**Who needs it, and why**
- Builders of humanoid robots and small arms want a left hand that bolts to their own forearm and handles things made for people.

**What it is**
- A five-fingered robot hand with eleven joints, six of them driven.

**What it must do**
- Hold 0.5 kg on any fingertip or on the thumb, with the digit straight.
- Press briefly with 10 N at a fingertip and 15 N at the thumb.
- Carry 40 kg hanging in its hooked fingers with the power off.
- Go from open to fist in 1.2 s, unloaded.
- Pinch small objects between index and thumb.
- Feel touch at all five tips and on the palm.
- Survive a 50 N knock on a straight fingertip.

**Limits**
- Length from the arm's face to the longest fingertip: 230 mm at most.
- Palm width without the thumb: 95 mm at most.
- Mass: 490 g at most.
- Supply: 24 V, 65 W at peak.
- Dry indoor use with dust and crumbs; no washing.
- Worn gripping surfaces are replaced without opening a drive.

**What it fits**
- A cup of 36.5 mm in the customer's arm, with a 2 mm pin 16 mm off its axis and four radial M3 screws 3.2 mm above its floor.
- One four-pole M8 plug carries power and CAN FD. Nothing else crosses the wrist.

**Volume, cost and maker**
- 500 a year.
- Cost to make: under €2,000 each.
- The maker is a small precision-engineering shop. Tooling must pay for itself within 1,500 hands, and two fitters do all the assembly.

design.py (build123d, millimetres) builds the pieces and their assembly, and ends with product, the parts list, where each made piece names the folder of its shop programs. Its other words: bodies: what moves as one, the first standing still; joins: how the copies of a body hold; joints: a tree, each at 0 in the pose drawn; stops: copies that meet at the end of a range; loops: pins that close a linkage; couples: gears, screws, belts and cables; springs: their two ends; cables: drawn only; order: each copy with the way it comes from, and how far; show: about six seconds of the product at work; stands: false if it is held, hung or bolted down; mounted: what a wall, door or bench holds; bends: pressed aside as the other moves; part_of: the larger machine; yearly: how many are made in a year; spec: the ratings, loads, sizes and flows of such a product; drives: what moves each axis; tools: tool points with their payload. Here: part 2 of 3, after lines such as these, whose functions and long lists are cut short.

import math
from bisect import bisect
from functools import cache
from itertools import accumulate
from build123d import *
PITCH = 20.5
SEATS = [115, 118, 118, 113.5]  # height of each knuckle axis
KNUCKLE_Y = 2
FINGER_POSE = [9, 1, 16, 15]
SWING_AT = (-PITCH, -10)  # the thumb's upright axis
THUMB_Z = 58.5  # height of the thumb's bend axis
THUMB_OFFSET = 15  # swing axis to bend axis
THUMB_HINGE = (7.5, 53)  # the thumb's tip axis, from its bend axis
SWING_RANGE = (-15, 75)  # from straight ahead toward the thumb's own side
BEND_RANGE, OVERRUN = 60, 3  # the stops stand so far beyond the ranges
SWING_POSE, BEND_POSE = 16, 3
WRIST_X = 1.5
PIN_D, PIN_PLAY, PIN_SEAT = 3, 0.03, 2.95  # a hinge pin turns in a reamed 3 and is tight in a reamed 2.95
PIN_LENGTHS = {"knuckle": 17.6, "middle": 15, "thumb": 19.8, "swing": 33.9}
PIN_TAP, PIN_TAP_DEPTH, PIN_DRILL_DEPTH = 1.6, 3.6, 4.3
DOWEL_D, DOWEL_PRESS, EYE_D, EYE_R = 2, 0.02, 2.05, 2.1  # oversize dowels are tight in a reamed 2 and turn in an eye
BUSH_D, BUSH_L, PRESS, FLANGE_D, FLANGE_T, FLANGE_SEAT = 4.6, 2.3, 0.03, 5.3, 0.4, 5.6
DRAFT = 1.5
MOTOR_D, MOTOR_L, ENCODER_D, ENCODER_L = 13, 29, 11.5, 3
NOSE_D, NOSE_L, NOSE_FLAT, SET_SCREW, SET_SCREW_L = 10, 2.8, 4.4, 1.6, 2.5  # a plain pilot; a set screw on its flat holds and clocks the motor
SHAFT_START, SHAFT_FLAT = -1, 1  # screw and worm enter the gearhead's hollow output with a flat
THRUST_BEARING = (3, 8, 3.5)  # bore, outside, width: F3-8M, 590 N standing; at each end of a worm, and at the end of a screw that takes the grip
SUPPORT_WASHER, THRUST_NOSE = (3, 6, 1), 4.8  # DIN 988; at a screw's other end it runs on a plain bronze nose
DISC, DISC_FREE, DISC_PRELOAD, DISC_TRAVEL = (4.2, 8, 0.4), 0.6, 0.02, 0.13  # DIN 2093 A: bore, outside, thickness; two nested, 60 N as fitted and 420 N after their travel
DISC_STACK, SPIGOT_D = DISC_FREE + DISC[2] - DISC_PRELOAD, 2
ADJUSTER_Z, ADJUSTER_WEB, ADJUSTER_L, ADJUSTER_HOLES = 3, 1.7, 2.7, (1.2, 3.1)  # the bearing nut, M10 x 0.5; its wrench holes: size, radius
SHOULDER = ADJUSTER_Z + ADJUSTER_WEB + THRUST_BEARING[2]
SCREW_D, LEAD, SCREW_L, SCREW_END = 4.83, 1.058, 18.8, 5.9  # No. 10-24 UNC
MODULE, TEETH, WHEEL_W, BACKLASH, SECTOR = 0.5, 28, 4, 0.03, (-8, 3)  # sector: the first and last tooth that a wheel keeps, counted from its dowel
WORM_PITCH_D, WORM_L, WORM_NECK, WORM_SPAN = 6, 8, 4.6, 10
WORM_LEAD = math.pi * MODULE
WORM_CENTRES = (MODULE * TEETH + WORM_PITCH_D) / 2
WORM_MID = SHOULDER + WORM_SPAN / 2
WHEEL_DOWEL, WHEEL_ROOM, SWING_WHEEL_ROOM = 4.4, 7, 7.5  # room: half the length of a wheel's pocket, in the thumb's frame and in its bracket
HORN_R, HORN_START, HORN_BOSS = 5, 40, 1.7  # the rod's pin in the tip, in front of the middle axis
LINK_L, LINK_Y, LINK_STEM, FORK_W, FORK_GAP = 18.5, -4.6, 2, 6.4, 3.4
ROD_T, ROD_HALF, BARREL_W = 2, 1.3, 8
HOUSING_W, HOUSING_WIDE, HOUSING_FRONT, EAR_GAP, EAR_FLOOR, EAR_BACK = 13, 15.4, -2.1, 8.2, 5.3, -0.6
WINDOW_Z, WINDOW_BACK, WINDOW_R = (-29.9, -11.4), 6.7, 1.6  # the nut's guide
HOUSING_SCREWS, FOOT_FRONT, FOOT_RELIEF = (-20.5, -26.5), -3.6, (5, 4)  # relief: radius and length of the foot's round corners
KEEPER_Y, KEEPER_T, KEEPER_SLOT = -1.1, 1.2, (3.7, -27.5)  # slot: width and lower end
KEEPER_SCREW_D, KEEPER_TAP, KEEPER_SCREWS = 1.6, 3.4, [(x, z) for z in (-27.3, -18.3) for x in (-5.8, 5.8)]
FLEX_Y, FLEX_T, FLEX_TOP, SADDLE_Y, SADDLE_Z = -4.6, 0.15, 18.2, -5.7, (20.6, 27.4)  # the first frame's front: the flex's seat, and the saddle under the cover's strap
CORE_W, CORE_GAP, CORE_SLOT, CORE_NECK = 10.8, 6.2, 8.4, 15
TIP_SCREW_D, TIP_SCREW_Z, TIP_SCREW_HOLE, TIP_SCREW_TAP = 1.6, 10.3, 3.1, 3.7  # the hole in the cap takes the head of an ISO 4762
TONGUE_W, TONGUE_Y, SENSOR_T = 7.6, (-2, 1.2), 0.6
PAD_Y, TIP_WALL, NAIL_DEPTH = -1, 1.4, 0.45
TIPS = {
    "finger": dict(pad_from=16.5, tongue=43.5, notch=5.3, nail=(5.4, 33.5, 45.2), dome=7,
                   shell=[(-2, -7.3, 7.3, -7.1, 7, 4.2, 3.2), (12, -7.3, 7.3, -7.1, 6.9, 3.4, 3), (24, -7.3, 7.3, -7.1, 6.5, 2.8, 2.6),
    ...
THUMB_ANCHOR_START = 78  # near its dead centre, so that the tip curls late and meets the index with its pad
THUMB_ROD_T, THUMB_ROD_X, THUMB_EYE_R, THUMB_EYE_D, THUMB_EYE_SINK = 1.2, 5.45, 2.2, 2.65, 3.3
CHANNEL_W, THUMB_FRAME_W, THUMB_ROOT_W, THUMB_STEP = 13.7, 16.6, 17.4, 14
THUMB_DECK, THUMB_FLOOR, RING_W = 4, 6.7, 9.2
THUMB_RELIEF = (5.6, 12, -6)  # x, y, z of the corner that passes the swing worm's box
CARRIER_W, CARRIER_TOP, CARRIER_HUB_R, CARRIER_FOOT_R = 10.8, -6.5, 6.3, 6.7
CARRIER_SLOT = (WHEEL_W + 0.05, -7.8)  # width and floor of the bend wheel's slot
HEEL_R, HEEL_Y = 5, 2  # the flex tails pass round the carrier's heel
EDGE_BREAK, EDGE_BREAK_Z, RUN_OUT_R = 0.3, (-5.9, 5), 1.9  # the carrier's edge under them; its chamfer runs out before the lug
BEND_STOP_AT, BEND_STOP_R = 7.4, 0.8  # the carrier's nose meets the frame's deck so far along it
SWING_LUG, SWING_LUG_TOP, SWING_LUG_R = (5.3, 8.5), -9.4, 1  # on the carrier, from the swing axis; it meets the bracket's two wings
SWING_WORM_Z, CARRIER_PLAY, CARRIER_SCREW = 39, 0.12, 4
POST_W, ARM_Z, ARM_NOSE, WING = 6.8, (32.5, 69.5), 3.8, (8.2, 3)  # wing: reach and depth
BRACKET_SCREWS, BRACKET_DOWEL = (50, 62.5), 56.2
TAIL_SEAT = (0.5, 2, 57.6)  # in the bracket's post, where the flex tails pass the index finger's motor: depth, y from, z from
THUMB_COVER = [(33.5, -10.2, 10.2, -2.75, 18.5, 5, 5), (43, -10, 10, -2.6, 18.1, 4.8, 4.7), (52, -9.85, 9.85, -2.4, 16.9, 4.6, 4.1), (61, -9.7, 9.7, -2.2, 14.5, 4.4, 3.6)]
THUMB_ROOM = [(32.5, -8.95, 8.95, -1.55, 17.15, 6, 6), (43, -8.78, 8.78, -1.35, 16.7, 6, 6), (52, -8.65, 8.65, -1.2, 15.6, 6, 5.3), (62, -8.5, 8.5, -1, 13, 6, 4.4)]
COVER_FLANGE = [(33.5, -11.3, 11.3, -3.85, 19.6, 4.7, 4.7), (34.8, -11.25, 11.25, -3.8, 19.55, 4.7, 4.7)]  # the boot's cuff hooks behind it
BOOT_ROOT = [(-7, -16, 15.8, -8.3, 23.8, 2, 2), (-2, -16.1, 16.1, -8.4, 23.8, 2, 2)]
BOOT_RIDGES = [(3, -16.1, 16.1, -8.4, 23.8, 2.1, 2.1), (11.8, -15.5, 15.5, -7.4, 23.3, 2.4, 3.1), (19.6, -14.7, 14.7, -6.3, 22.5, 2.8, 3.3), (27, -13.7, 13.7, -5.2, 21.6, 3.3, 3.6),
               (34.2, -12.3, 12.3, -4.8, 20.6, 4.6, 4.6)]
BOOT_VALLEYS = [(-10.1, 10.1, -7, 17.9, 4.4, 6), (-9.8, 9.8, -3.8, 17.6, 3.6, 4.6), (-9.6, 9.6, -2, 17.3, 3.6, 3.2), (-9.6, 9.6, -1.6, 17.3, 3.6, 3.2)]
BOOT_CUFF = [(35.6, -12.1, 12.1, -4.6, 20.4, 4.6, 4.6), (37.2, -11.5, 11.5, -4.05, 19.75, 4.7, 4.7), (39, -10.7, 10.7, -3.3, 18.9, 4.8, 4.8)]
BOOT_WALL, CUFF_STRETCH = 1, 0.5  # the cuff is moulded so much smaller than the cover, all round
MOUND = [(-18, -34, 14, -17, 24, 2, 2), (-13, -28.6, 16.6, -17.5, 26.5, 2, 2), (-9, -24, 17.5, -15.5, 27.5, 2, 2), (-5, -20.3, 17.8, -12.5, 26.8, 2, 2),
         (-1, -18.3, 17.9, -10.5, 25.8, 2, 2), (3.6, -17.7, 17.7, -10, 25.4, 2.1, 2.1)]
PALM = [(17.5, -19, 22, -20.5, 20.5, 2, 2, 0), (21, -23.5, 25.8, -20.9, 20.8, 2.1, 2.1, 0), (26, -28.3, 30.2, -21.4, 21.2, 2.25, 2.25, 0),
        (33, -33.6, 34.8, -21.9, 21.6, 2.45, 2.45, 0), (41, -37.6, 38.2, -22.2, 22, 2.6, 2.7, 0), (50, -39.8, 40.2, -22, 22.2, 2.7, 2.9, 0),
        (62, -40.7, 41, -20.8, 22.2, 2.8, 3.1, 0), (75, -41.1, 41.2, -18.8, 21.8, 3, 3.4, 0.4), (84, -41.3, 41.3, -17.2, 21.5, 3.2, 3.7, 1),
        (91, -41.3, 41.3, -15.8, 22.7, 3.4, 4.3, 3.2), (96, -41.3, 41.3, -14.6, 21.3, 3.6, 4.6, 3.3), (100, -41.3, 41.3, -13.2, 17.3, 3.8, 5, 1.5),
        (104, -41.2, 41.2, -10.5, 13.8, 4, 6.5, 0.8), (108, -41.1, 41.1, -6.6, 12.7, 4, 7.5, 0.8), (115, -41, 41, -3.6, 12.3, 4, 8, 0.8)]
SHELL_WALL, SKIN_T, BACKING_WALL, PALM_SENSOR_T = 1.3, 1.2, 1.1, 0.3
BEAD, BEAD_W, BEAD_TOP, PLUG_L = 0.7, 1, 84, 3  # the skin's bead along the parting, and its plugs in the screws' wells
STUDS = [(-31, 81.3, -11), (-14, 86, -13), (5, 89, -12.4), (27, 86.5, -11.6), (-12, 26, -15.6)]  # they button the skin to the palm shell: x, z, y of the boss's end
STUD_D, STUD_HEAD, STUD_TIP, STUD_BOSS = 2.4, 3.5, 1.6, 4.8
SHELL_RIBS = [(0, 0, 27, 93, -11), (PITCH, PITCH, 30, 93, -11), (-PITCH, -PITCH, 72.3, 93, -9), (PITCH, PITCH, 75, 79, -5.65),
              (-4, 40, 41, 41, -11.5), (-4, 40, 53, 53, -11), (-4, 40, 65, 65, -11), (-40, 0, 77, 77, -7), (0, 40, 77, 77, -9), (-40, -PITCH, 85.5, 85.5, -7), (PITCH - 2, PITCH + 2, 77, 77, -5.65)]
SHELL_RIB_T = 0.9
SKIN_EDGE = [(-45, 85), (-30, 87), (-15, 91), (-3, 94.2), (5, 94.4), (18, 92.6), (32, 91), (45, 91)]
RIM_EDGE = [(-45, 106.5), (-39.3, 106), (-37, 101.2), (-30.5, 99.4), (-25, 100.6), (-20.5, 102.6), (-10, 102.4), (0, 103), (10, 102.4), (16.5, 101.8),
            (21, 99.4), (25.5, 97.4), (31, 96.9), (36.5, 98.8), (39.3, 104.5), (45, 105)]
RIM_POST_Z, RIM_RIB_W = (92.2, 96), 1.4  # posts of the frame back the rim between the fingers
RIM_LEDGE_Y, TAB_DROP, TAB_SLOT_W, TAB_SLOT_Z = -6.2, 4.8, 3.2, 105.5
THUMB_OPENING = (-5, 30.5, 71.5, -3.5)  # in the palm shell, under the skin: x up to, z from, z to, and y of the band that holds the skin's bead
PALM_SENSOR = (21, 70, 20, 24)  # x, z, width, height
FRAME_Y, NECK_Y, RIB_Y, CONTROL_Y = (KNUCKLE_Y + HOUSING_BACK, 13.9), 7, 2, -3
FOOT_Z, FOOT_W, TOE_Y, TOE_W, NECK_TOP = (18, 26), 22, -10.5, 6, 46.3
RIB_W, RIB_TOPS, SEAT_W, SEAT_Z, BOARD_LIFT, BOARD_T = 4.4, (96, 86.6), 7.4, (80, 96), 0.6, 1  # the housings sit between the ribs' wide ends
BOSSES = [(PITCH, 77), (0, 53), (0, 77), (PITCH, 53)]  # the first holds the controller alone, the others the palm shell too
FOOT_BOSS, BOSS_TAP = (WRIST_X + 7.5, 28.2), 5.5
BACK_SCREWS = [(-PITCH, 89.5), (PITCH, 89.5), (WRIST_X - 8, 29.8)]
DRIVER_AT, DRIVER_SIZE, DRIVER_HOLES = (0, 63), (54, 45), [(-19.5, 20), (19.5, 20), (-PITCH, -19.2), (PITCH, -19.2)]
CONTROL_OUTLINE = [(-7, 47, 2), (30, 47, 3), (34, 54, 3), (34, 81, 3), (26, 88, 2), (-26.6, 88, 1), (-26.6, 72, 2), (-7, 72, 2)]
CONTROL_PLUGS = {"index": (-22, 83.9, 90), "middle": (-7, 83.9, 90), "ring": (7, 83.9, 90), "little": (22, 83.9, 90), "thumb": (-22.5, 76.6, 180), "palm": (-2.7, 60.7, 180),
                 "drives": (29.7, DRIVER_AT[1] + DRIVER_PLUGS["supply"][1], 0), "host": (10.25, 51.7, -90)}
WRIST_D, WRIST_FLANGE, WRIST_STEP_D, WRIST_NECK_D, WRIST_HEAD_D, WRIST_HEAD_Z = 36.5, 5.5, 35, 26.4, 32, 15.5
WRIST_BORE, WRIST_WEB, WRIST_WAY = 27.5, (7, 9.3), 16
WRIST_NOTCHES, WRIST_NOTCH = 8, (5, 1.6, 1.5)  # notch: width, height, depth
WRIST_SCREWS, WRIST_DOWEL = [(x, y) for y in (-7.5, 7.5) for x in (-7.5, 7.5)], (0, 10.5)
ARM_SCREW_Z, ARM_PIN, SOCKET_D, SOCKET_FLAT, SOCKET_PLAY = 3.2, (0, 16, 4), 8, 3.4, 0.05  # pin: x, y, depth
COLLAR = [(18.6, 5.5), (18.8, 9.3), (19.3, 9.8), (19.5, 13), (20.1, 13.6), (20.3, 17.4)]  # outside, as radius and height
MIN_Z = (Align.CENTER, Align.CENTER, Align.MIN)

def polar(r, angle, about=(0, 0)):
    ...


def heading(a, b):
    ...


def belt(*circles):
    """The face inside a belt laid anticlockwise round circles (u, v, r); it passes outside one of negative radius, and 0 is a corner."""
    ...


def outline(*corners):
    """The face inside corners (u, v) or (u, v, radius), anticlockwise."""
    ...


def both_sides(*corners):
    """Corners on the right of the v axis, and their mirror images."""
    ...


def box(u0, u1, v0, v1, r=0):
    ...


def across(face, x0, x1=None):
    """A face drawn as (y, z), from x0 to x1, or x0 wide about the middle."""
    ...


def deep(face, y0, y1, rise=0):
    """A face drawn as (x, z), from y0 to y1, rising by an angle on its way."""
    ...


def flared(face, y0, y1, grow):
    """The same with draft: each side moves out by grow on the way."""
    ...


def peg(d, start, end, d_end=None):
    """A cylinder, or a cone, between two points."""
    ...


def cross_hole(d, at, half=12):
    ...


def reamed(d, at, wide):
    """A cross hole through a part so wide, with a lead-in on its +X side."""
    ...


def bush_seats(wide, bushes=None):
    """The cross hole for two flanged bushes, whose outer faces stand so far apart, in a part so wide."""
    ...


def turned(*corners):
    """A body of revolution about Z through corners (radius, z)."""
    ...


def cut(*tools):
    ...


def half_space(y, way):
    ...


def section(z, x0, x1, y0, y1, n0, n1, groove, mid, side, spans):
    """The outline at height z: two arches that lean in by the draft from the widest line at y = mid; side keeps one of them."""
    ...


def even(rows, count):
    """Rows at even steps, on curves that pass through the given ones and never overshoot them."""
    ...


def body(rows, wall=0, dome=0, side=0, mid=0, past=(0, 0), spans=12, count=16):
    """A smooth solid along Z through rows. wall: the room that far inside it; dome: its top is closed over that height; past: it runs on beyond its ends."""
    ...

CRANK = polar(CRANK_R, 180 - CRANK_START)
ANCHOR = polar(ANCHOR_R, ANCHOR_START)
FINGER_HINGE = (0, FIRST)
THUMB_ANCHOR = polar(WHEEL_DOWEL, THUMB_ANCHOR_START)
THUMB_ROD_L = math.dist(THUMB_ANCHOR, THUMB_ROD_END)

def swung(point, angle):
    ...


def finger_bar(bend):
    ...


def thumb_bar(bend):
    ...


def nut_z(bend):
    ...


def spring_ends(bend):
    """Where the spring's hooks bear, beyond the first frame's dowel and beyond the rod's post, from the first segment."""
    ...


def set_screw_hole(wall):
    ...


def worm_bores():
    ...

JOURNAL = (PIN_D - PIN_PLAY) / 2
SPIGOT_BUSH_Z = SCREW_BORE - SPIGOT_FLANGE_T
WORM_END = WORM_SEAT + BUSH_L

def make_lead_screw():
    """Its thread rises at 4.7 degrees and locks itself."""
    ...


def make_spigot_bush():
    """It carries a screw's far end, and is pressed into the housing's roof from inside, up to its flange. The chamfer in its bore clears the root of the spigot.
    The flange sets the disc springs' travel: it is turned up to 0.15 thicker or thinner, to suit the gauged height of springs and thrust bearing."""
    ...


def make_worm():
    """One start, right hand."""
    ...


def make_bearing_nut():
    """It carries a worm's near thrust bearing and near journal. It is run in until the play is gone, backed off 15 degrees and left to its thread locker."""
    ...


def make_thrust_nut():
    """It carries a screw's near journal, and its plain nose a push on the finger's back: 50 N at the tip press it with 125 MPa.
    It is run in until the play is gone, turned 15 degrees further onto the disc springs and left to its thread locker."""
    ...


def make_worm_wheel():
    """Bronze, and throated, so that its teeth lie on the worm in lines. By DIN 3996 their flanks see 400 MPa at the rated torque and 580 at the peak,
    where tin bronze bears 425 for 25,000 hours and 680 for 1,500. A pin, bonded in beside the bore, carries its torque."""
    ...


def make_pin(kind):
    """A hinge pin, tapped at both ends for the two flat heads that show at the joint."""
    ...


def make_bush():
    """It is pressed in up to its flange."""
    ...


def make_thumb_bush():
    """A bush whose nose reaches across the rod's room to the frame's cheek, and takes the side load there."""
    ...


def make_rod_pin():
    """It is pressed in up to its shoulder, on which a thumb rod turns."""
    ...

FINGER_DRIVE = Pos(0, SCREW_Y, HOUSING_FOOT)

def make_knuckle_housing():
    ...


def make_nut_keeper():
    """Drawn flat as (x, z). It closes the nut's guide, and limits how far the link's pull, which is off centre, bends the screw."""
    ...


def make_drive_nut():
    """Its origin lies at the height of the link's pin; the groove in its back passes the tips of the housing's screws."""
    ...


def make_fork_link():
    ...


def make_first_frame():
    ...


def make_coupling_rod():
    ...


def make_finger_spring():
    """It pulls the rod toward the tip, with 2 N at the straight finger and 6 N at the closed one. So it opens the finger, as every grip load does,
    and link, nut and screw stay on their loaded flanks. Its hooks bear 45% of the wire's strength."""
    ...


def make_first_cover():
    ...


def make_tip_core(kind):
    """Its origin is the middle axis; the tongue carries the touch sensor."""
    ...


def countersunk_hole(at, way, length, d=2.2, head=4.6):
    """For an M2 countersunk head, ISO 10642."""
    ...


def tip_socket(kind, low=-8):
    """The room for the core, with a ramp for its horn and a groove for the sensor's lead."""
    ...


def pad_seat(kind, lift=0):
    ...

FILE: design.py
@cache
def tip_outside(kind):
    """The tip's white shell before it is hollowed: the pad's seat, the nail, and the notches at the hinge."""
    tip = TIPS[kind]
    wide, root, edge = tip["nail"]
    side, arch = CORE_W / 2 + 0.05, CORE_GAP / 2 + 0.1
    with BuildPart() as shell:
        add(body(tip["shell"], dome=tip["dome"], count=24))
        nail = flared(box(-wide, wide, root, edge, wide - 1), 1.4, 8, 0.5)
        cut(nail - body(tip["shell"], NAIL_DEPTH, dome=tip["dome"], past=(1, 0), count=24))
        cut(pad_seat(kind))
        for way, end, top in ((-1, tip["notch"] - 4.5, 7.6), (1, -0.8, 5.8)):
            cut(flared(outline(*both_sides((11, -9), (11, tip["notch"]), (side, tip["notch"], 0.6), (side - 0.3, end), (arch, end), (arch, top, 3))), 0, 9 * way, 0.25))
    return shell.part


@cache
def tip_hollow(kind):
    """The room behind the pad."""
    tip = TIPS[kind]
    with BuildPart() as room:
        add(body(tip["shell"], TIP_WALL, dome=tip["dome"], side=1, mid=PAD_Y - 0.6, count=24))
        cut(deep(box(-9, 9, -9, tip["pad_from"] + 0.1), -3, 9, rise=DRAFT))
    return room.part


def tip_half_width(kind):
    return TIPS[kind]["shell"][1][2]


def make_tip_shell(kind):
    """With its pad it is a cap, which slides over the sensor. The heads of two screws stand in its holes as pegs: they seat on the core, and don't clamp the plastic."""
    with BuildPart() as shell:
        add(tip_outside(kind))
        cut(tip_hollow(kind))
        cut(tip_socket(kind))
        cut(cross_hole(TIP_SCREW_HOLE, (0, TIP_SCREW_Z)))
    return shell.part


def pad_outside(kind):
    tip = TIPS[kind]
    return body(tip["pad"], dome=tip["dome"] - 0.4, side=-1, mid=PAD_Y + 0.4, count=22) & pad_seat(kind, 0.05)


def pad_pocket(kind):
    """For the sensor, with a notch for its lead."""
    floor = TONGUE_Y[0] - SENSOR_T
    return deep(box(-TONGUE_W / 2 - 0.1, TONGUE_W / 2 + 0.1, 10, TIPS[kind]["tongue"] + 0.4, 0.5), floor, 0).fuse(deep(box(-1.6, 1.6, 10, TIPS[kind]["pad_from"] + 2, 0.5), floor - 1.6, 0))


def make_pad(kind):
    with BuildPart() as pad:
        add(pad_outside(kind))
        cut(pad_pocket(kind))
    return pad.part


# ---------------------------------------------------------------- thumb
THUMB_DRIVE = Plane((0, WORM_CENTRES, WORM_MID), x_dir=(0, -1, 0), z_dir=(0, 0, -1)).location
SWING_DRIVE = Plane((SWING_AT[0] + WORM_MID, SWING_AT[1] + WORM_CENTRES, SWING_WORM_Z), x_dir=(0, -1, 0), z_dir=(-1, 0, 0)).location
WORM_BOX = WORM_END - FLANGE_T - WORM_MID  # from the mesh to the far end of a worm's housing
CARRIER_FOOT = THUMB_Z - SWING_WORM_Z - WHEEL_W / 2
LOWER_ARM = SWING_WORM_Z - WHEEL_W / 2 - FLANGE_T - CARRIER_PLAY / 2  # the flanges of its two bushes carry the thumb
UPPER_ARM = THUMB_Z - CARRIER_TOP + FLANGE_T + CARRIER_PLAY / 2
SWING_BOX_TOP = NOSE_FLAT + SET_SCREW_L
BEND_STOP = swung((THUMB_DECK - BEND_STOP_R, BEND_STOP_AT), BEND_RANGE + OVERRUN)


def wing_face(side, swing):
    """How far behind the swing axis the corner of the carrier's lug reaches at the end of its way."""
    return swung((side * (CARRIER_W / 2 - SWING_LUG_R), -SWING_LUG[0] - SWING_LUG_R), -swing)[1] + SWING_LUG_R


def make_thumb_bracket():
    """Two arms for the swing shaft, the wings that stop the swing, and the box of its worm."""
    x, y = SWING_AT
    z, worm_y = SWING_WORM_Z, y + WORM_CENTRES
    with BuildPart() as bracket:
        add(across(outline((y - ARM_NOSE, ARM_Z[0]), (6, ARM_Z[0]), (FRAME_Y[0], z + 8.5, 3), (FRAME_Y[0], ARM_Z[1]), (y - ARM_NOSE, ARM_Z[1]), (y - ARM_NOSE, UPPER_ARM), (4, UPPER_ARM, 2.1),
                           (4, z + SWING_BOX_TOP, 2.1), (y + 4, z + SWING_BOX_TOP), (y + 4, LOWER_ARM), (y - ARM_NOSE, LOWER_ARM)), x - POST_W / 2, x + POST_W / 2))
        for side, swing in ((1, SWING_RANGE[0] - OVERRUN), (-1, SWING_RANGE[1] + OVERRUN)):
            front = y + wing_face(side, swing)
            add(across(box(front, front + WING[1], UPPER_ARM, ARM_Z[1]), x, x + side * WING[0]))
        add(across(box(worm_y - 6, worm_y + 6, z - 6, z + SWING_BOX_TOP, 3), x, x + WORM_MID))
        add(peg(10.4, (x - WORM_BOX, worm_y, z), (x, worm_y, z)))
        cut(deep(box(x - SWING_WHEEL_ROOM, x + SWING_WHEEL_ROOM, LOWER_ARM, z + 12, WINDOW_R), y, worm_y - 2))  # room for the wheel
        cut(across(box(TAIL_SEAT[1], FRAME_Y[0], TAIL_SEAT[2], ARM_Z[1]), x - POST_W / 2, x - POST_W / 2 + TAIL_SEAT[0]))
        cut(SWING_DRIVE * worm_bores(), SWING_DRIVE * set_screw_hole(SWING_BOX_TOP), peg(BUSH_D, (x, y, ARM_Z[0]), (x, y, ARM_Z[1])))
        cut(*(peg(2, (x, 4, h), (x, FRAME_Y[0], h)) for h in (*BRACKET_SCREWS, BRACKET_DOWEL)))
    return bracket.part


def make_thumb_carrier():
    """It stands on the swing wheel and holds the bend wheel between its cheeks."""
    z, half = -THUMB_OFFSET, CARRIER_W / 2
    with BuildPart() as carrier:
        add(across(belt((CARRIER_TOP, z - 3, 0), (CARRIER_FOOT - 5.6, z - 5.1, -2.1), (CARRIER_FOOT - 3.5, z - 7, 0), (CARRIER_FOOT, z - 7, 0), (CARRIER_FOOT, z + 3, 0),
                        (4.6, z + 5.1, -2.1), (0, 0, CARRIER_HUB_R), (*polar(CARRIER_HUB_R + 2.15, 108), -2.1), (*BEND_STOP, BEND_STOP_R), (CARRIER_TOP + 2, 2, 2)), CARRIER_W))
        add(deep(box(-half, half, z + SWING_LUG[0], z + SWING_LUG[1], SWING_LUG_R), SWING_LUG_TOP, CARRIER_TOP))
        cut(deep(box(-8, 8, z - 9, z), CARRIER_FOOT - 5, CARRIER_FOOT) - peg(2 * CARRIER_FOOT_R, (0, 0, z), (0, CARRIER_FOOT, z)))
        cut(across(box(-12, 9, CARRIER_SLOT[1], 9), CARRIER_SLOT[0]))
        with BuildSketch(Plane.XZ.offset(-HEEL_Y)):
            add(box(-8, 8, z - 9, z - 3 + HEEL_R))
            cut(box(-half, half, z - 3, 0, HEEL_R))
        extrude(amount=HEEL_Y - CARRIER_TOP, mode=Mode.SUBTRACT)
        (low, high), x = EDGE_BREAK_Z, EDGE_BREAK - half - RUN_OUT_R
        with BuildSketch(Plane.XY.offset(low)) as bevel:
            add(outline((x, CARRIER_TOP), (x + RUN_OUT_R, CARRIER_TOP), (x, CARRIER_TOP + RUN_OUT_R)))
        extrude(amount=high - low, mode=Mode.SUBTRACT)
        revolve(bevel.sketch, Axis((x, 0, low), (0, 1, 0)), mode=Mode.SUBTRACT)
        cut(bush_seats(CARRIER_W), reamed(DOWEL_D, THUMB_ANCHOR, CARRIER_W), peg(PIN_D, (0, CARRIER_TOP, z), (0, CARRIER_FOOT, z)))
        cut(peg(DOWEL_D, (0, CARRIER_FOOT - 7.5, z - WHEEL_DOWEL), (0, CARRIER_FOOT, z - WHEEL_DOWEL)), peg(SET_SCREW, (0, CARRIER_SCREW, z), (half, CARRIER_SCREW, z)))
    return carrier.part


def make_thumb_frame():
    """A worm box with two long cheeks."""
    half, span, y = CHANNEL_W / 2, WHEEL_ROOM, WORM_CENTRES
    with BuildPart() as frame:
        side = belt((THUMB_DECK + 1, 1 - WORM_BOX, 1), (y + 3.4, 1.7 - WORM_BOX, 1.7), (y + 4.2, 8, 2), (y + 4.2, THUMB_STEP - 1.9, 2), (y + 5.6, THUMB_STEP + 3.6, -2.1),
                    (y - 0.5, THUMB_HINGE[1] - 6, 4), (*THUMB_HINGE, 3.7), (6, THUMB_HINGE[1] - 6, 4), (-2, 10, -4), (0, 0, 3.4))
        add(across(side, THUMB_FRAME_W))
        add(across(side, THUMB_ROOT_W) & across(box(-9, 20, -20, THUMB_STEP), 20))
        cut(deep(box(-half, half, -20, 70), -9, THUMB_DECK), deep(box(-half, half, THUMB_STEP, 70, 2.1), 0, 20))
        cut(deep(outline(*both_sides((half, -span, WINDOW_R), (half, 20), (RING_W / 2, 20), (RING_W / 2, span, 1.1))), 0, THUMB_FLOOR))  # for the carrier and the rods
        cut(across(box(THUMB_RELIEF[1], 20, -20, THUMB_RELIEF[2], 2.1), THUMB_RELIEF[0], THUMB_ROOT_W))
        cut(THUMB_DRIVE * worm_bores(), THUMB_DRIVE * set_screw_hole(THUMB_ROOT_W / 2), peg(MOTOR_D + 0.4, (0, y, WORM_MID), (0, y, 20)))
        cut(reamed(PIN_D, (0, 0), THUMB_ROOT_W), reamed(PIN_D, THUMB_HINGE, THUMB_FRAME_W))
    return frame.part


def make_thumb_rod():
    with BuildPart() as rod:
        waist = 4 + ROD_HALF
        extrude(belt((0, 0, THUMB_EYE_R), (4.4, -waist, -4), (THUMB_ROD_L - 4.4, -waist, -4), (THUMB_ROD_L, 0, THUMB_EYE_R), (THUMB_ROD_L - 4.4, waist, -4), (4.4, waist, -4)),
                amount=THUMB_ROD_T, dir=(0, 0, 1))
        with Locations((0, 0, THUMB_ROD_T), (THUMB_ROD_L, 0, THUMB_ROD_T)):
            CounterSinkHole(THUMB_EYE_D / 2, THUMB_EYE_SINK / 2, counter_sink_angle=90)
    return rod.part


THUMB_MID = 7.75
THUMB_ACCESS = polar(HORN_R, 180 - HORN_START + thumb_bar(BEND_POSE)[0], THUMB_HINGE)  # the rods' eyes are greased through the cover


def thumb_cover_room():
    """Two ribs lie on the frame's cheeks."""
    ribs = [Solid.extrude_taper(Pos(0, 0, 63) * box(*sorted((way * (CHANNEL_W / 2 + 0.1), way * 12)), 0.3, 1.95), (0, 0, -35), 0.5) for way in (-1, 1)]
    return body(THUMB_ROOM, mid=THUMB_MID, count=8, spans=16).cut(*ribs)

def thumb_cover_outside():
    y, z = THUMB_HINGE
    end = belt((-5, 5, 0), (21, 5, 0), (21, z - 4, 0), (y, z, 7.5), (-2.3, z - 4.5, -2), (-5, z - 7.5, 0))
    return (body(THUMB_COVER, mid=THUMB_MID, count=8, spans=16) & across(end, 24)).fuse(body(COVER_FLANGE, mid=THUMB_MID, count=2, spans=16))


def make_thumb_cover():
    with BuildPart() as cover:
        add(thumb_cover_outside())
        cut(thumb_cover_room())
        cut(cross_hole(PIN_D, THUMB_HINGE), cross_hole(2.2, THUMB_ACCESS))
    return cover.part


def boot_rows(steps=16):
    """From ridge to ridge the boot dips into a round valley with upright flanks."""
    rows = list(BOOT_ROOT)
    for (z0, *a), valley, (z1, *b) in zip(BOOT_RIDGES, BOOT_VALLEYS, BOOT_RIDGES[1:]):
        for k in range(steps):
            t, dip = k / steps, math.sin(math.pi * k / steps) ** 2
            rows.append((z0 + (z1 - z0) * (t + 0.95 * math.sin(4 * math.pi * t) / (4 * math.pi)), *(u + (v - u) * dip for u, v in zip(a if t < 0.5 else b, valley))))
    return [*rows, BOOT_RIDGES[-1]]


def boot_face(rows, inward):
    """The rows of the face that lies so far inside the middle of the wall."""
    face = []
    for a, row, b in zip([rows[0], *rows], rows, [*rows[1:], rows[-1]]):
        slopes = [(b[i] - a[i]) / (b[0] - a[0]) for i in range(1, 5)]
        shift = inward * math.sin(math.atan(slopes[1]))
        face.append([row[0] + shift, *(v + s * shift + way * inward * math.hypot(1, s) for v, s, way in zip(row[1:5], slopes, (1, -1, 1, -1))), *row[5:]])
    return face


def boot_loft(rows):
    return Solid.make_loft([section(*row, 0, THUMB_MID, 0, 14) for row in even(rows, 80)])


@cache
def boot_outside():
    """Its root is cut back on the pad's side, where it folds; 3.7 of it still lie in the mound there."""
    return boot_loft(boot_face(boot_rows() + BOOT_CUFF, -BOOT_WALL / 2)) & across(outline((-11, 0.3), (26, -6.8), (26, 45), (-11, 45)), 40)


@cache
def boot_room():
    folds = boot_face([*boot_rows(), (COVER_FLANGE[-1][0] + 0.05, *BOOT_RIDGES[-1][1:])], BOOT_WALL / 2)
    folds[0][0] -= 1
    return boot_loft(folds).fuse(body(THUMB_COVER[:2], CUFF_STRETCH, mid=THUMB_MID, count=2, spans=16))


def make_thumb_boot():
    """A bellows of soft rubber. Its root is bonded in the mound of the palm skin; its thick cuff is stretched on the thumb's cover and hooks behind the flange, without glue."""
    with BuildPart() as boot:
        add(boot_outside())
        cut(boot_room())
    return boot.part


# ---------------------------------------------------------------- palm
CARRIER = Pos(*SWING_AT, THUMB_Z) * Rot(0, 0, -SWING_POSE) * Plane((0, -THUMB_OFFSET, 0), x_dir=(-1, 0, 0), z_dir=(0, -1, 0)).location
THUMB = CARRIER * Rot(BEND_POSE, 0, 0)
FINGER_X = [(k - 1.5) * PITCH for k in range(4)]
DRIVER = Plane((DRIVER_AT[0], FRAME_Y[1] + BOARD_LIFT, DRIVER_AT[1]), x_dir=(-1, 0, 0), z_dir=(0, 1, 0)).location
CONTROL = Plane.XZ.offset(-CONTROL_Y).location
DRIVER_SCREWS = [(DRIVER_AT[0] - u, DRIVER_AT[1] + v) for u, v in DRIVER_HOLES]
FRAME_SUNK = [(x, seat + z) for x, seat in zip(FINGER_X, SEATS) for z in HOUSING_SCREWS] + [(SWING_AT[0], z) for z in BRACKET_SCREWS]
# Where the palm shell's four screws seat: x, z, y of the boss's end
SHELL_BOSSES = [*((x, z, CONTROL_Y - BOARD_T) for x, z in BOSSES[1:]), (*FOOT_BOSS, TOE_Y)]
RIB_X = [-PITCH, 0, PITCH]


@cache
def palm_form(side, wall=0):
    """The front (-1) or the back (1) of the palm, or the room so far inside it; it runs half a millimetre past the parting."""
    return body(PALM, wall, side=side, mid=-0.5 * side, past=(1, 1) if wall else (0, 0), spans=36 if side > 0 else 20, count=30)


def above(edge, drop=0):
    """The face above a smooth line across the palm."""
    points = [(x, z - drop) for x, z in edge]
    corners = [points[-1], (points[-1][0], 125), (points[0][0], 125), points[0]]
    return Face(Wire([Edge.make_spline(points), *(Edge.make_line(a, b) for a, b in zip(corners, corners[1:]))]))


def rim_zone():
    return deep(Pos(0, -0.4) * above(SKIN_EDGE), 1, -25, rise=DRAFT)


def tab_cutter():
    """The back shell ends in a tab behind each knuckle, with a slot between each two."""
    tops, corners = [seat - TAB_DROP for seat in SEATS], []
    for k in range(3):
        x0, x1 = (k - 1) * PITCH - TAB_SLOT_W / 2, (k - 1) * PITCH + TAB_SLOT_W / 2
        corners += [(x0 - 0.4, tops[k], 0.8), (x0, TAB_SLOT_Z - 2, 1.6), (x1, TAB_SLOT_Z - 2, 1.6), (x1 + 0.4, tops[k + 1], 0.8)]
    return Solid.extrude_taper(Plane.XZ.offset(1) * outline((-45, tops[0]), *corners, (45, tops[3]), (45, 125), (-45, 125)), (0, 25, 0), -1)


@cache
def back_room():
    with BuildPart() as room:
        add(palm_form(1, SHELL_WALL))
        for x, z in BACK_SCREWS:
            cut(peg(4.8, (x, FRAME_Y[1], z), (x, 24, z), 5.4))
            add(peg(1.85, (x, FRAME_Y[1] - 1, z), (x, 24, z), 1.65) & palm_form(1, 0.75 * SHELL_WALL))
    return room.part


def make_back_shell():
    with BuildPart() as shell:
        add(palm_form(1))
        cut(half_space(0, -1), tab_cutter())
        cut(back_room())
    return shell.part


def bead_zone():
    """Here the palm shell stops short of the parting, and the skin's bead lies in the gap."""
    return deep(box(-60, 60, 0, BEAD_TOP), -BEAD_W, 2)


def front_cutters():
    """What the palm shell leaves open: the scallops under the fingers, the thumb's way, the wells of its screws, the holes for the skin's studs, and a slot for the palm sensor's tail."""
    x, low, high, band = THUMB_OPENING
    edge, tail = PALM_SENSOR[0] - PALM_SENSOR[2] / 2, CONTROL_PLUGS["palm"][1]
    slot = flared(box(edge - 1.9, edge - 0.4, tail - 1.8, tail + 1.8, 0.5), -12, -25, 0.2)
    wells = [Plane((u, y, z), z_dir=(0, -1, 0)) * turned((0, -1), (1.1, -1), (1.1, 1.3), (2.2, 1.3), (2.7, 21), (0, 21)) for u, z, y in SHELL_BOSSES]
    holes = [peg(STUD_D, (u, y + 0.5, z), (u, y - 10, z), STUD_D + 0.4) for u, z, y in STUDS]
    return [deep(above(RIM_EDGE), 1, -25, rise=-DRAFT), flared(box(-60, x, low, high, 9), band, -25, 0.6), slot, *wells, *holes]


@cache
def front_outside():
    with BuildPart() as shell:
        add(palm_form(-1) & rim_zone())
        add(palm_form(-1, SKIN_T) & deep(box(-50, 50, PALM[0][0], 96), 2, -30))
        cut(*front_cutters())
        cut(bead_zone())
    return shell.part


@cache
def front_room():
    with BuildPart() as room:
        add(palm_form(-1, SKIN_T + BACKING_WALL))
        cut(deep(above(RIM_EDGE, 1.9), RIM_LEDGE_Y, -25, rise=-DRAFT - 1))
        cut(*(flared(box(x - RIM_RIB_W / 2, x + RIM_RIB_W / 2, RIM_POST_Z[0], 106), RIM_LEDGE_Y, -25, 0.2) for x in RIB_X))
        cut(*(peg(6.6, (x, y, z), (x, y - 20, z), 7.6) for x, z, y in SHELL_BOSSES), *(peg(STUD_BOSS, (x, y, z), (x, y - 10, z), STUD_BOSS + 0.4) for x, z, y in STUDS))
        for x0, x1, z0, z1, y in SHELL_RIBS:
            cut(flared(box(x0 - SHELL_RIB_T / 2, x1 + SHELL_RIB_T / 2, z0 - SHELL_RIB_T / 2, z1 + SHELL_RIB_T / 2), y, -25, (y + 25) * math.tan(math.radians(0.6))))
    return room.part


def make_palm_shell():
    """White where it shows as the rim under the fingers; below that it is set back, ribbed inside, and backs the skin."""
    with BuildPart() as shell:
        add(front_outside())
        cut(front_room())
        cut(half_space(0, 1))
    return shell.part


def sensor_patch(grow=0):
    x, z, w, h = PALM_SENSOR
    return deep(box(x - w / 2 - grow, x + w / 2 + grow, z - h / 2 - grow, z + h / 2 + grow, 3), -5, -30)


@cache
def skin_outside():
    with BuildPart() as skin:
        add(palm_form(-1) - rim_zone())
        add(THUMB * body(MOUND, mid=THUMB_MID, count=10))
    return skin.part


@cache
def skin_rooms():
    plugs = [peg(5.4, (x, y - 21, z), (x, y, z), 4.9) - palm_form(-1, SKIN_T + PLUG_L) for x, z, y in SHELL_BOSSES]
    stem, head = STUD_D / 2, STUD_HEAD / 2
    studs = [from_back(x, y, z) * turned((0, -10), (stem, -10), (stem, 0), (head, 0), (head, 0.4), (stem - 0.3, STUD_TIP), (0, STUD_TIP)) for x, z, y in STUDS]
    return [palm_form(-1, SKIN_T).cut(bead_zone(), *plugs, *studs), palm_form(-1, SKIN_T + BEAD) & deep(box(-60, 60, 0, BEAD_TOP + 1), -2 * BEAD_W, 2),
            THUMB * body(MOUND, SKIN_T, mid=THUMB_MID, past=(-1, 1), count=10), palm_form(-1, SKIN_T - PALM_SENSOR_T) & sensor_patch(0.5)]


def make_palm_skin():
    """Its bead is tucked in between the shells, its plugs into the screws' wells, and its studs are buttoned through the palm shell. No glue holds it."""
    with BuildPart() as skin:
        add(skin_outside())
        for room in skin_rooms():
            cut(room)
        cut(half_space(0, 1))
    return skin.part


def make_palm_frame():
    """A plate with deep ribs, on a solid neck with two toes."""
    tops = [seat + HOUSING_SCREWS[0] + 3 for seat in SEATS]
    foot0, foot1, rib, seat = WRIST_X - FOOT_W / 2, WRIST_X + FOOT_W / 2, RIB_W / 2, SEAT_W / 2
    face = outline((foot0, FOOT_Z[0]), (foot1, FOOT_Z[0]), (foot1 + 1, 25, 4), (27, 43, 4), (27, 79, 4), (34, 84, 2), (34, tops[3], 2), (PITCH + 2, tops[3], 3), (PITCH - 3, tops[2], 2),
                   (3 - PITCH, tops[1], 2), (-PITCH - 2, tops[0], 3), (-34, tops[0], 2), (-34, 85, 2), (-25.5, 79, 4), (-25.5, 42, 4), (foot0 - 1, 25, 4))
    head = [(rib, SEAT_Z[0] - 4, 4), (seat, SEAT_Z[0], 2), (seat, SEAT_Z[1], 1)]
    ribs = [(x + u, *rest) for x in RIB_X[:0:-1] for u, *rest in both_sides((rib, NECK_TOP, 2.6), *head)]
    neck = outline((foot0, FOOT_Z[0]), (PITCH + rib, FOOT_Z[0]), *ribs[1:], (foot0 + 2, NECK_TOP, 1), (foot0 - 1.5, 33, 4), (foot0 - 1.5, 25))
    pillar = lambda x, low, high, top: deep(box(x - rib, x + rib, low, high, 1.5), top, FRAME_Y[0])
    with BuildPart() as frame:
        add(deep(face, *FRAME_Y))
        add(deep(neck, NECK_Y, FRAME_Y[0]) & deep(face, 0, 20))
        add(deep(Pos(-PITCH, 0) * outline(*both_sides((rib, ARM_Z[1] + 3.5, 1.5), *head)), NECK_Y, FRAME_Y[0]))
        for x, top in zip(RIB_X[1:], RIB_TOPS):
            add(pillar(x, NECK_TOP, top, RIB_Y))
        for x, z in BOSSES:
            add(pillar(x, z - rib, z + rib, CONTROL_Y))
        for x in RIB_X:
            add(pillar(x, *RIM_POST_Z, RIM_LEDGE_Y + 0.05))
        for (x, _), top in zip(WRIST_SCREWS, (FOOT_Z[1], FOOT_BOSS[1] + rib)):
            add(deep(box(WRIST_X + x - TOE_W / 2, WRIST_X + x + TOE_W / 2, FOOT_Z[0], top, 0.5), TOE_Y, NECK_Y))
        for way in (-1, 1):
            cut(deep(box(way * PITCH / 2 - 5, way * PITCH / 2 + 5, NECK_TOP + 1.5, 76, 3), 0, 20))  # ways for the motors' tails
        for x, z in DRIVER_SCREWS:
            add(peg(4.4, (x, FRAME_Y[1], z), (x, FRAME_Y[1] + BOARD_LIFT, z)))
            cut(peg(2, (x, FRAME_Y[1] + BOARD_LIFT - BOSS_TAP, z), (x, 20, z)))
        cut(*(countersunk_hole((x, FRAME_Y[1], z), (0, -1, 0), 3) for x, z in FRAME_SUNK), peg(EYE_D, (SWING_AT[0], 0, BRACKET_DOWEL), (SWING_AT[0], 20, BRACKET_DOWEL)))
        cut(*(peg(2, (x, y, z), (x, y + BOSS_TAP, z)) for x, z, y in (*((*at, CONTROL_Y) for at in BOSSES), SHELL_BOSSES[-1])))
        for x, z in BACK_SCREWS:
            cut(peg(2.4, (x, 0, z), (x, 20, z)), peg(4.6, (x, NECK_Y, z), (x, FRAME_Y[0], z)))
        cut(*(peg(3, (WRIST_X + x, y, FOOT_Z[0]), (WRIST_X + x, y, FOOT_Z[1] - 2)) for x, y in WRIST_SCREWS))
        cut(peg(DOWEL_D, (WRIST_X + WRIST_DOWEL[0], WRIST_DOWEL[1], FOOT_Z[0]), (WRIST_X + WRIST_DOWEL[0], WRIST_DOWEL[1], FOOT_Z[0] + 4)))
    return frame.part


WRIST_PROFILE = [(WRIST_D / 2 - 0.4, 0), (WRIST_D / 2, 0.4), (WRIST_D / 2, WRIST_FLANGE), (WRIST_STEP_D / 2, WRIST_FLANGE), (WRIST_STEP_D / 2, WRIST_WEB[1]), (WRIST_NECK_D / 2, WRIST_WEB[1]),
                 (WRIST_NECK_D / 2, WRIST_HEAD_Z), (WRIST_HEAD_D / 2, WRIST_HEAD_Z), (WRIST_HEAD_D / 2, FOOT_Z[0] - 0.4), (WRIST_HEAD_D / 2 - 0.4, FOOT_Z[0])]
ARM_SCREWS = [45 + 90 * k for k in range(4)]


def flatted(d, flat, z0, z1):
    return peg(d, (0, 0, z0), (0, 0, z1)) - deep(box(flat, d, z0 - 1, z1 + 1), -d, d)


def make_wrist_coupling():
    """Its flange goes into a cup of 36.5 on the arm, on a pin of 2, and is held there from outside by four radial M3."""
    wide, high, depth = WRIST_NOTCH
    bore, way = WRIST_BORE / 2, WRIST_WAY / 2
    with BuildPart() as wrist:
        add(turned((0, WRIST_WEB[0]), (bore, WRIST_WEB[0]), (bore, 0.4), (bore + 0.4, 0), *WRIST_PROFILE, (way, FOOT_Z[0]), (way, WRIST_WEB[1]), (0, WRIST_WEB[1])))
        with BuildSketch():
            with PolarLocations(WRIST_D / 2 - depth + wide, WRIST_NOTCHES, start_angle=180 / WRIST_NOTCHES):
                RectangleRounded(2 * wide, wide, 1.6)
        extrude(amount=high, mode=Mode.SUBTRACT)
        cut(*(peg(3, (*polar(bore - 1, angle), ARM_SCREW_Z), (*polar(WRIST_D / 2, angle), ARM_SCREW_Z)) for angle in ARM_SCREWS), peg(DOWEL_D, (*ARM_PIN[:2], 0), ARM_PIN))
        cut(*(peg(d, (*at, WRIST_WEB[0]), (*at, FOOT_Z[0])) for d, at in (*((3.4, at) for at in WRIST_SCREWS), (EYE_D, WRIST_DOWEL))))
        cut(flatted(SOCKET_D + 2 * SOCKET_PLAY, SOCKET_FLAT + SOCKET_PLAY, *WRIST_WEB))
    return wrist.part


COLLAR_INSIDE = [(WRIST_HEAD_D / 2, COLLAR[-1][1]), (WRIST_HEAD_D / 2, WRIST_HEAD_Z + 0.1), (WRIST_STEP_D / 2, WRIST_HEAD_Z - 1.1), (WRIST_STEP_D / 2, WRIST_FLANGE)]


def make_wrist_collar():
    with BuildPart() as collar:
        add(turned(*COLLAR, *COLLAR_INSIDE))
    return collar.part


def make_board(face, holes):
    with BuildPart() as board:
        extrude(face, amount=BOARD_T, dir=(0, 0, 1))
        with Locations(*holes):
            Hole(1.1)
    return board.part


DRIVER_OUTLINE = [(u * DRIVER_SIZE[0] / 2, v * DRIVER_SIZE[1] / 2, r) for u, v, r in ((-1, -1, 5), (1, -1, 5), (1, 1, 2), (-1, 1, 2))]


def make_driver_board():
    return make_board(outline(*DRIVER_OUTLINE), DRIVER_HOLES)


def make_controller_board():
    return make_board(outline(*CONTROL_OUTLINE), BOSSES)


# ---------------------------------------------------------------- bought
def make_turned(*corners):
    with BuildPart() as piece:
        add(turned(*corners))
    return piece.part


def make_gearmotor():
    r, nose = MOTOR_D / 2, NOSE_D / 2 - 0.015
    with BuildPart() as motor:
        add(turned((0, -MOTOR_L - ENCODER_L), (ENCODER_D / 2, -MOTOR_L - ENCODER_L), (ENCODER_D / 2, -MOTOR_L), (r, -MOTOR_L), (r, -10.3), (r - 0.3, -10), (r, -9.7), (r, 0),
                   (nose, 0), (nose, NOSE_L - 0.3), (nose - 0.3, NOSE_L), (2.52, NOSE_L), (2.52, -3), (0, -3)))
        cut(across(box(NOSE_FLAT, r, 0.5, NOSE_L - 0.5), MOTOR_D))
    return motor.part


def make_gearmotor_shaft():
    """The gearhead's hollow output, with a funnel; the motor creeps round until the flat drops in."""
    top = NOSE_L - 0.1
    with BuildPart() as output:
        add(peg(5, (0, 0, -2.95), (0, 0, top)))
        cut(flatted(PIN_D, SHAFT_FLAT + 0.01, SHAFT_START - 0.4, top), peg(2 * SHAFT_FLAT, (0, 0, top - 0.8), (0, 0, top), 3.6))
    return output.part


def make_ring(bore, d, z0, z1):
    return make_turned((bore / 2, z0), (d / 2, z0), (d / 2, z1), (bore / 2, z1))


def make_thrust_bearing(turning):
    """The shaft's washer, or the balls and the housing's washer as one; z runs away from the shaft's shoulder."""
    bore, d, width = THRUST_BEARING
    return make_ring(bore, d - 0.2, 0, 1) if turning else make_ring(bore + 0.2, d, 1.02, width)


def make_disc_spring():
    """Its inner edge lies on the bearing, and its outer edge under the housing's roof."""
    (bore, d, t), cone = DISC, DISC_STACK - 2 * DISC[2]
    return make_turned((bore / 2, 0), (d / 2, cone), (d / 2, cone + t), (bore / 2, t))


def make_dowel(length):
    r = (DOWEL_D + DOWEL_PRESS) / 2
    return make_turned((0, 0), (r - 0.2, 0), (r, 0.2), (r, length - 0.2), (r - 0.2, length), (0, length))


def make_screw(d, length, head, socket):
    """head: corners (radius, z) of its head, upward; socket: across flats."""
    with BuildPart() as screw:
        add(turned((0, -length), (0.38 * d, -length), (d / 2, 0.12 * d - length), (d / 2, head[0][1]), *(c for c in head if c[0] > d / 2), (0, head[-1][1])))
        with BuildSketch(Plane.XY.offset(head[-1][1])):
            RegularPolygon(socket / 2, 6, major_radius=False)
        extrude(amount=-0.6 * socket, mode=Mode.SUBTRACT)
    return screw.part


SUNK_HEAD, PAN_HEAD, FLAT_HEAD = [(1, -1.24), (2.24, 0)], [(2, 0), (2, 0.7), (1.2, 1.6)], [(2.25, 0), (2.25, 0.5), (1.9, 0.8)]
CAP_HEAD = [(1.5, 0), (1.5, 1.44), (1.4, 1.6)]


def make_set_screw():
    with BuildPart() as screw:
        add(turned((0, -SET_SCREW_L), (0.6, -SET_SCREW_L), (SET_SCREW / 2, 0.2 - SET_SCREW_L), (SET_SCREW / 2, 0), (0, 0)))
        with BuildSketch():
            RegularPolygon(0.35, 6, major_radius=False)
        extrude(amount=-1, mode=Mode.SUBTRACT)
    return screw.part


def make_socket():
    """M8 A-coded with four pins, put through the panel from behind; a flat keeps it from turning."""
    with BuildPart() as socket:
        add(flatted(SOCKET_D, SOCKET_FLAT, -9, 0))
        add(peg(11, (0, 0, 0), (0, 0, 6)))
        cut(peg(5.6, (0, 0, -9), (0, 0, -2)))
        with Locations((0, 0, -8)), GridLocations(2.5, 2.5, 2, 2):
            Cylinder(0.5, 17, align=MIN_Z)
    return socket.part


def make_socket_nut():
    with BuildPart() as nut:
        with BuildSketch():
            RegularPolygon(5, 6, major_radius=False)
            Circle(SOCKET_D / 2, mode=Mode.SUBTRACT)
        extrude(amount=2)
    return nut.part


def make_touch_sensor(kind):
    with BuildPart() as sensor:
        add(deep(box(-TONGUE_W / 2, TONGUE_W / 2, TIPS[kind]["pad_from"] + 1, TIPS[kind]["tongue"], 1.5), TONGUE_Y[0] - SENSOR_T, TONGUE_Y[0]))
    return sensor.part


def make_sensor_flex():
    """The head of a finger's harness: a flex on the first frame, with a stiffened loop from which its thin tail goes on across the knuckle into the palm."""
    y, t = FLEX_Y, FLEX_T
    with BuildPart() as flex:
        add(across(outline((y, FLEX_TOP), (y - t, FLEX_TOP), (y - t, 14.5, 1.5), (y - 2.6, 12, 1), (y - 1, 8.8), (y - 1 + t, 8.9), (y - 2.4, 11.95, 0.85), (y, 14.4, 1.65)), 7))
    return flex.part


def make_sensor_socket():
    """It stands on the flex in the cover's window, where the touch sensor's plug is pressed on; socket and plug are drawn as one"""
    with BuildPart() as socket:
        add(deep(box(-2.6, 2.6, FLEX_TOP - 2.8, FLEX_TOP, 0.3), FLEX_Y - FLEX_T, FLEX_Y - FLEX_T - 0.9))
    return socket.part


def make_palm_sensor():
    with BuildPart() as sensor:
        add(palm_form(-1, SKIN_T - PALM_SENSOR_T) & sensor_patch())
        cut(palm_form(-1, SKIN_T))
    return sensor.part


# ---------------------------------------------------------------- where everything stands
def at(point, x=0):
    return Pos(x, *point)


ALONG_X, ALONG_Y = Plane.YZ.location, Rot(-90, 0, 0)  # a piece's z along x, or along y
KNUCKLES = [Pos(x, KNUCKLE_Y, z) for x, z in zip(FINGER_X, SEATS)]
FIRSTS = [k * Rot(bend, 0, 0) for k, bend in zip(KNUCKLES, FINGER_POSE)]
OUTERS = [f * at(FINGER_HINGE) * Rot(finger_bar(bend)[0], 0, 0) for f, bend in zip(FIRSTS, FINGER_POSE)]
RODS = [k * at(ANCHOR) * Rot(finger_bar(bend)[1] - finger_bar(0)[1], 0, 0) * at(ANCHOR).inverse() for k, bend in zip(KNUCKLES, FINGER_POSE)]
SPRINGS = [f * at(spring_ends(bend)[0]) * Rot(heading(*spring_ends(bend)) - 90, 0, 0) for f, bend in zip(FIRSTS, FINGER_POSE)]
NUTS = [k * Pos(0, 0, nut_z(bend)) for k, bend in zip(KNUCKLES, FINGER_POSE)]
LINKS = [k * at(swung(CRANK, bend)) * Rot(heading(swung(CRANK, bend), (LINK_Y, nut_z(bend))) + 90, 0, 0) for k, bend in zip(KNUCKLES, FINGER_POSE)]
THUMB_TIP = THUMB * at(THUMB_HINGE) * Rot(thumb_bar(BEND_POSE)[0], 0, 0)
THUMB_RODS = [CARRIER * at(THUMB_ANCHOR, side * THUMB_ROD_X) * Rot(thumb_bar(BEND_POSE)[1], 0, 0) * ALONG_X * Rot(90 - 90 * side, 0, 0) for side in (-1, 1)]
DRIVES = [*(k * FINGER_DRIVE for k in KNUCKLES), THUMB * THUMB_DRIVE, SWING_DRIVE]
WHEELS = [CARRIER * Rot(THUMB_ANCHOR_START, 0, 0) * ALONG_X, Pos(*SWING_AT, SWING_WORM_Z) * Rot(0, 0, 90 - SWING_POSE) * Rot(180, 0, 0)]
BEARINGS = [*(d * Pos(0, 0, SHOULDER + SCREW_L) for d in DRIVES[:4]), *(d * place for d in DRIVES[4:] for place in (Pos(0, 0, SHOULDER + WORM_SPAN), Pos(0, 0, SHOULDER) * Rot(180, 0, 0)))]
SWING_PIN = Pos(*SWING_AT, (LOWER_ARM + UPPER_ARM) / 2)  # the heads of its screws sink into the arms
HINGES = [*((f * ALONG_X, "knuckle") for f in FIRSTS), (THUMB * ALONG_X, "knuckle"), *((f * at(FINGER_HINGE) * ALONG_X, "middle") for f in FIRSTS),
          (THUMB * at(THUMB_HINGE) * ALONG_X, "thumb"), (SWING_PIN, "swing")]
WRIST = Pos(WRIST_X, 0, 0)
KEEPER = Plane.XZ.offset(-KEEPER_Y).location


def pair(place, x):
    """Two places x to either side, each with its z pointing inward."""
    return [place * Pos(way * x, 0, 0) * Rot(0, -90 * way, 0) for way in (-1, 1)]


def in_mesh(drive, wheel):
    """The worm's place, turned until its groove takes a tooth of the wheel."""
    tooth = (drive.inverse() * wheel * Pos(1, 0, 0)).position
    along = MODULE * TEETH / 2 * math.atan2(tooth.Z - WORM_MID, WORM_CENTRES - tooth.X)
    return drive * Rot(0, 0, -360 * along / WORM_LEAD)


SHAFTS = [*DRIVES[:4], *(in_mesh(d, w) for d, w in zip(DRIVES[4:], WHEELS))]


def from_front(x, y, z):
    """A screw whose head bears at y, driven from the palm's side."""
    return Pos(x, y, z) * Rot(90, 0, 0)


def from_back(x, y, z):
    return Pos(x, y, z) * ALONG_Y

if __name__ == "__main__":
    housing, nut, lead_screw, link, first_frame, cover = make_knuckle_housing(), make_drive_nut(), make_lead_screw(), make_fork_link(), make_first_frame(), make_first_cover()
    keeper, rod, spring, flex, flex_socket, bush = make_nut_keeper(), make_coupling_rod(), make_finger_spring(), make_sensor_flex(), make_sensor_socket(), make_bush()
    core, tip_shell, pad, sensor = make_tip_core("finger"), make_tip_shell("finger"), make_pad("finger"), make_touch_sensor("finger")
    worm, wheel, thumb_rod, motor, motor_shaft, bearing_nut = make_worm(), make_worm_wheel(), make_thumb_rod(), make_gearmotor(), make_gearmotor_shaft(), make_bearing_nut()
    pins, rod_pin, thumb_bush, spigot_bush = {kind: make_pin(kind) for kind in PIN_LENGTHS}, make_rod_pin(), make_thumb_bush(), make_spigot_bush()
    dowels = {length: Pos(0, 0, -length / 2) * make_dowel(length) for length in (6, 10, 12)}
    thrust, set_screw = [make_thrust_bearing(turning) for turning in (False, True)], make_set_screw()
    thrust_nut, support_washer, disc = make_thrust_nut(), make_ring(*SUPPORT_WASHER[:2], 0, SUPPORT_WASHER[2]), make_disc_spring()
    hinge_screw, frame_screw = make_screw(PIN_TAP, 3, FLAT_HEAD, 0.9), make_screw(2, 5, SUNK_HEAD, 1.3)
    tip_screw, keeper_screw = (make_screw(d, length, CAP_HEAD, 1.5) for d, length in ((TIP_SCREW_D, 3), (KEEPER_SCREW_D, 4)))
    board_screw, shell_screw = make_screw(2, 4, PAN_HEAD, 1.3), make_screw(2, 6, PAN_HEAD, 1.3)
    back_screw, wrist_screw = make_screw(2.2, 6.5, [(2.1, 0), (2.1, 1), (1.4, 1.8)], 1.3), make_screw(3, 16, [(2.75, 0), (2.75, 2.7), (2.5, 3)], 2.5)
    assembly = Compound(children=[
        make_palm_frame(),  # Palm frame-1
        WRIST * make_wrist_coupling(),  # Wrist coupling-1
        WRIST * make_wrist_collar(),  # Wrist collar-1
        make_back_shell(),  # Back shell-1
        make_palm_shell(),  # Palm shell-1
        make_palm_skin(),  # Palm skin-1
        make_palm_sensor(),  # Palm sensor-1
        DRIVER * make_driver_board(),  # Driver board-1
        CONTROL * make_controller_board(),  # Controller board-1
        WRIST * Pos(0, 0, WRIST_WEB[1]) * make_socket(),  # Socket-1
        WRIST * Pos(0, 0, WRIST_WEB[0] - 2) * make_socket_nut(),  # Socket nut-1
        *[k * housing for k in KNUCKLES],  # Knuckle housing
        *[s * lead_screw for s in SHAFTS[:4]],  # Lead screw
        *[n * nut for n in NUTS],  # Drive nut
        *[k * KEEPER * keeper for k in KNUCKLES],  # Nut keeper
        *[place * link for place in LINKS],  # Fork link
        *[f * first_frame for f in FIRSTS],  # First frame
        *[f * cover for f in FIRSTS],  # First cover
        *[f * flex for f in FIRSTS],  # Sensor flex
        *[f * flex_socket for f in FIRSTS],  # Sensor socket
        *[r * rod for r in RODS],  # Coupling rod
        *[s * spring for s in SPRINGS],  # Finger spring
        *[o * core for o in OUTERS],  # Tip core
        *[o * tip_shell for o in OUTERS],  # Tip shell
        *[o * pad for o in OUTERS],  # Finger pad
        *[o * sensor for o in OUTERS],  # Touch sensor
        make_thumb_bracket(),  # Thumb bracket-1
        CARRIER * make_thumb_carrier(),  # Thumb carrier-1
        THUMB * make_thumb_frame(),  # Thumb frame-1
        THUMB * make_thumb_cover(),  # Thumb cover-1
        THUMB * make_thumb_boot(),  # Thumb boot-1
        *[r * thumb_rod for r in THUMB_RODS],  # Thumb rod
        THUMB_TIP * make_tip_core("thumb"),  # Thumb tip core-1
        THUMB_TIP * make_tip_shell("thumb"),  # Thumb tip shell-1
        THUMB_TIP * make_pad("thumb"),  # Thumb pad-1
        THUMB_TIP * make_touch_sensor("thumb"),  # Thumb sensor-1
        *[s * worm for s in SHAFTS[4:]],  # Worm
        *[w * wheel for w in WHEELS],  # Worm wheel
        *[d * motor for d in DRIVES[:4]],  # Gearmotor
        *[s * motor_shaft for s in SHAFTS[:4]],  # Gearmotor shaft
        *[d * motor for d in DRIVES[4:]],  # Thumb gearmotor
        *[s * motor_shaft for s in SHAFTS[4:]],  # Thumb gearmotor shaft
        *[d * from_back(0, NOSE_FLAT + SET_SCREW_L, NOSE_L / 2) * set_screw for d in DRIVES],  # Set screw
        CARRIER * Pos(JOURNAL + SET_SCREW_L, CARRIER_SCREW, -THUMB_OFFSET) * ALONG_X * set_screw,  # Set screw-7
        *[d * Pos(0, 0, ADJUSTER_Z) * thrust_nut for d in DRIVES[:4]],  # Thrust nut
        *[d * Pos(0, 0, SHOULDER - SUPPORT_WASHER[2]) * support_washer for d in DRIVES[:4]],  # Support washer
        *[b * Pos(0, 0, THRUST_BEARING[2] + k * DISC[2]) * disc for b in BEARINGS[:4] for k in range(2)],  # Disc spring
        *[d * Pos(0, 0, ADJUSTER_Z) * bearing_nut for d in DRIVES[4:]],  # Bearing nut
        *[b * thrust[0] for b in BEARINGS],  # Thrust bearing seat
        *[b * thrust[1] for b in BEARINGS],  # Thrust bearing washer
        *[place * bush for k in KNUCKLES for place in pair(k, EAR_GAP / 2 + BUSH_L)],  # Bush
        *[place * bush for o in OUTERS for place in pair(o, CORE_W / 2)],  # Bush
        *[Pos(*SWING_AT, z) * Rot(turn, 0, 0) * bush for z, turn in ((LOWER_ARM + FLANGE_T, 180), (UPPER_ARM - FLANGE_T, 0))],  # Bush
        *[d * Pos(0, 0, WORM_END) * Rot(180, 0, 0) * bush for d in DRIVES[4:]],  # Bush
        *[place * thumb_bush for o in (THUMB_TIP, CARRIER) for place in pair(o, CORE_W / 2)],  # Thumb bush
        *[d * Pos(0, 0, SPIGOT_BUSH_Z) * spigot_bush for d in DRIVES[:4]],  # Spigot bush
        *[place * pins[kind] for place, kind in HINGES if kind == "knuckle"],  # Knuckle pin
        *[place * pins[kind] for place, kind in HINGES if kind == "middle"],  # Middle pin
        HINGES[9][0] * pins["thumb"],  # Thumb pin-1
        SWING_PIN * pins["swing"],  # Swing shaft-1
        *[place * Rot(turn, 0, 0) * Pos(0, 0, PIN_LENGTHS[kind] / 2) * hinge_screw for place, kind in HINGES for turn in (180, 0)],  # Hinge screw
        *[f * at(CRANK) * ALONG_X * dowels[6] for f in FIRSTS],  # Short dowel
        *[n * at((LINK_Y, 0)) * ALONG_X * dowels[6] for n in NUTS],  # Short dowel
        WHEELS[1] * Pos(WHEEL_DOWEL, 0, -WHEEL_W / 2) * dowels[6],  # Short dowel-9
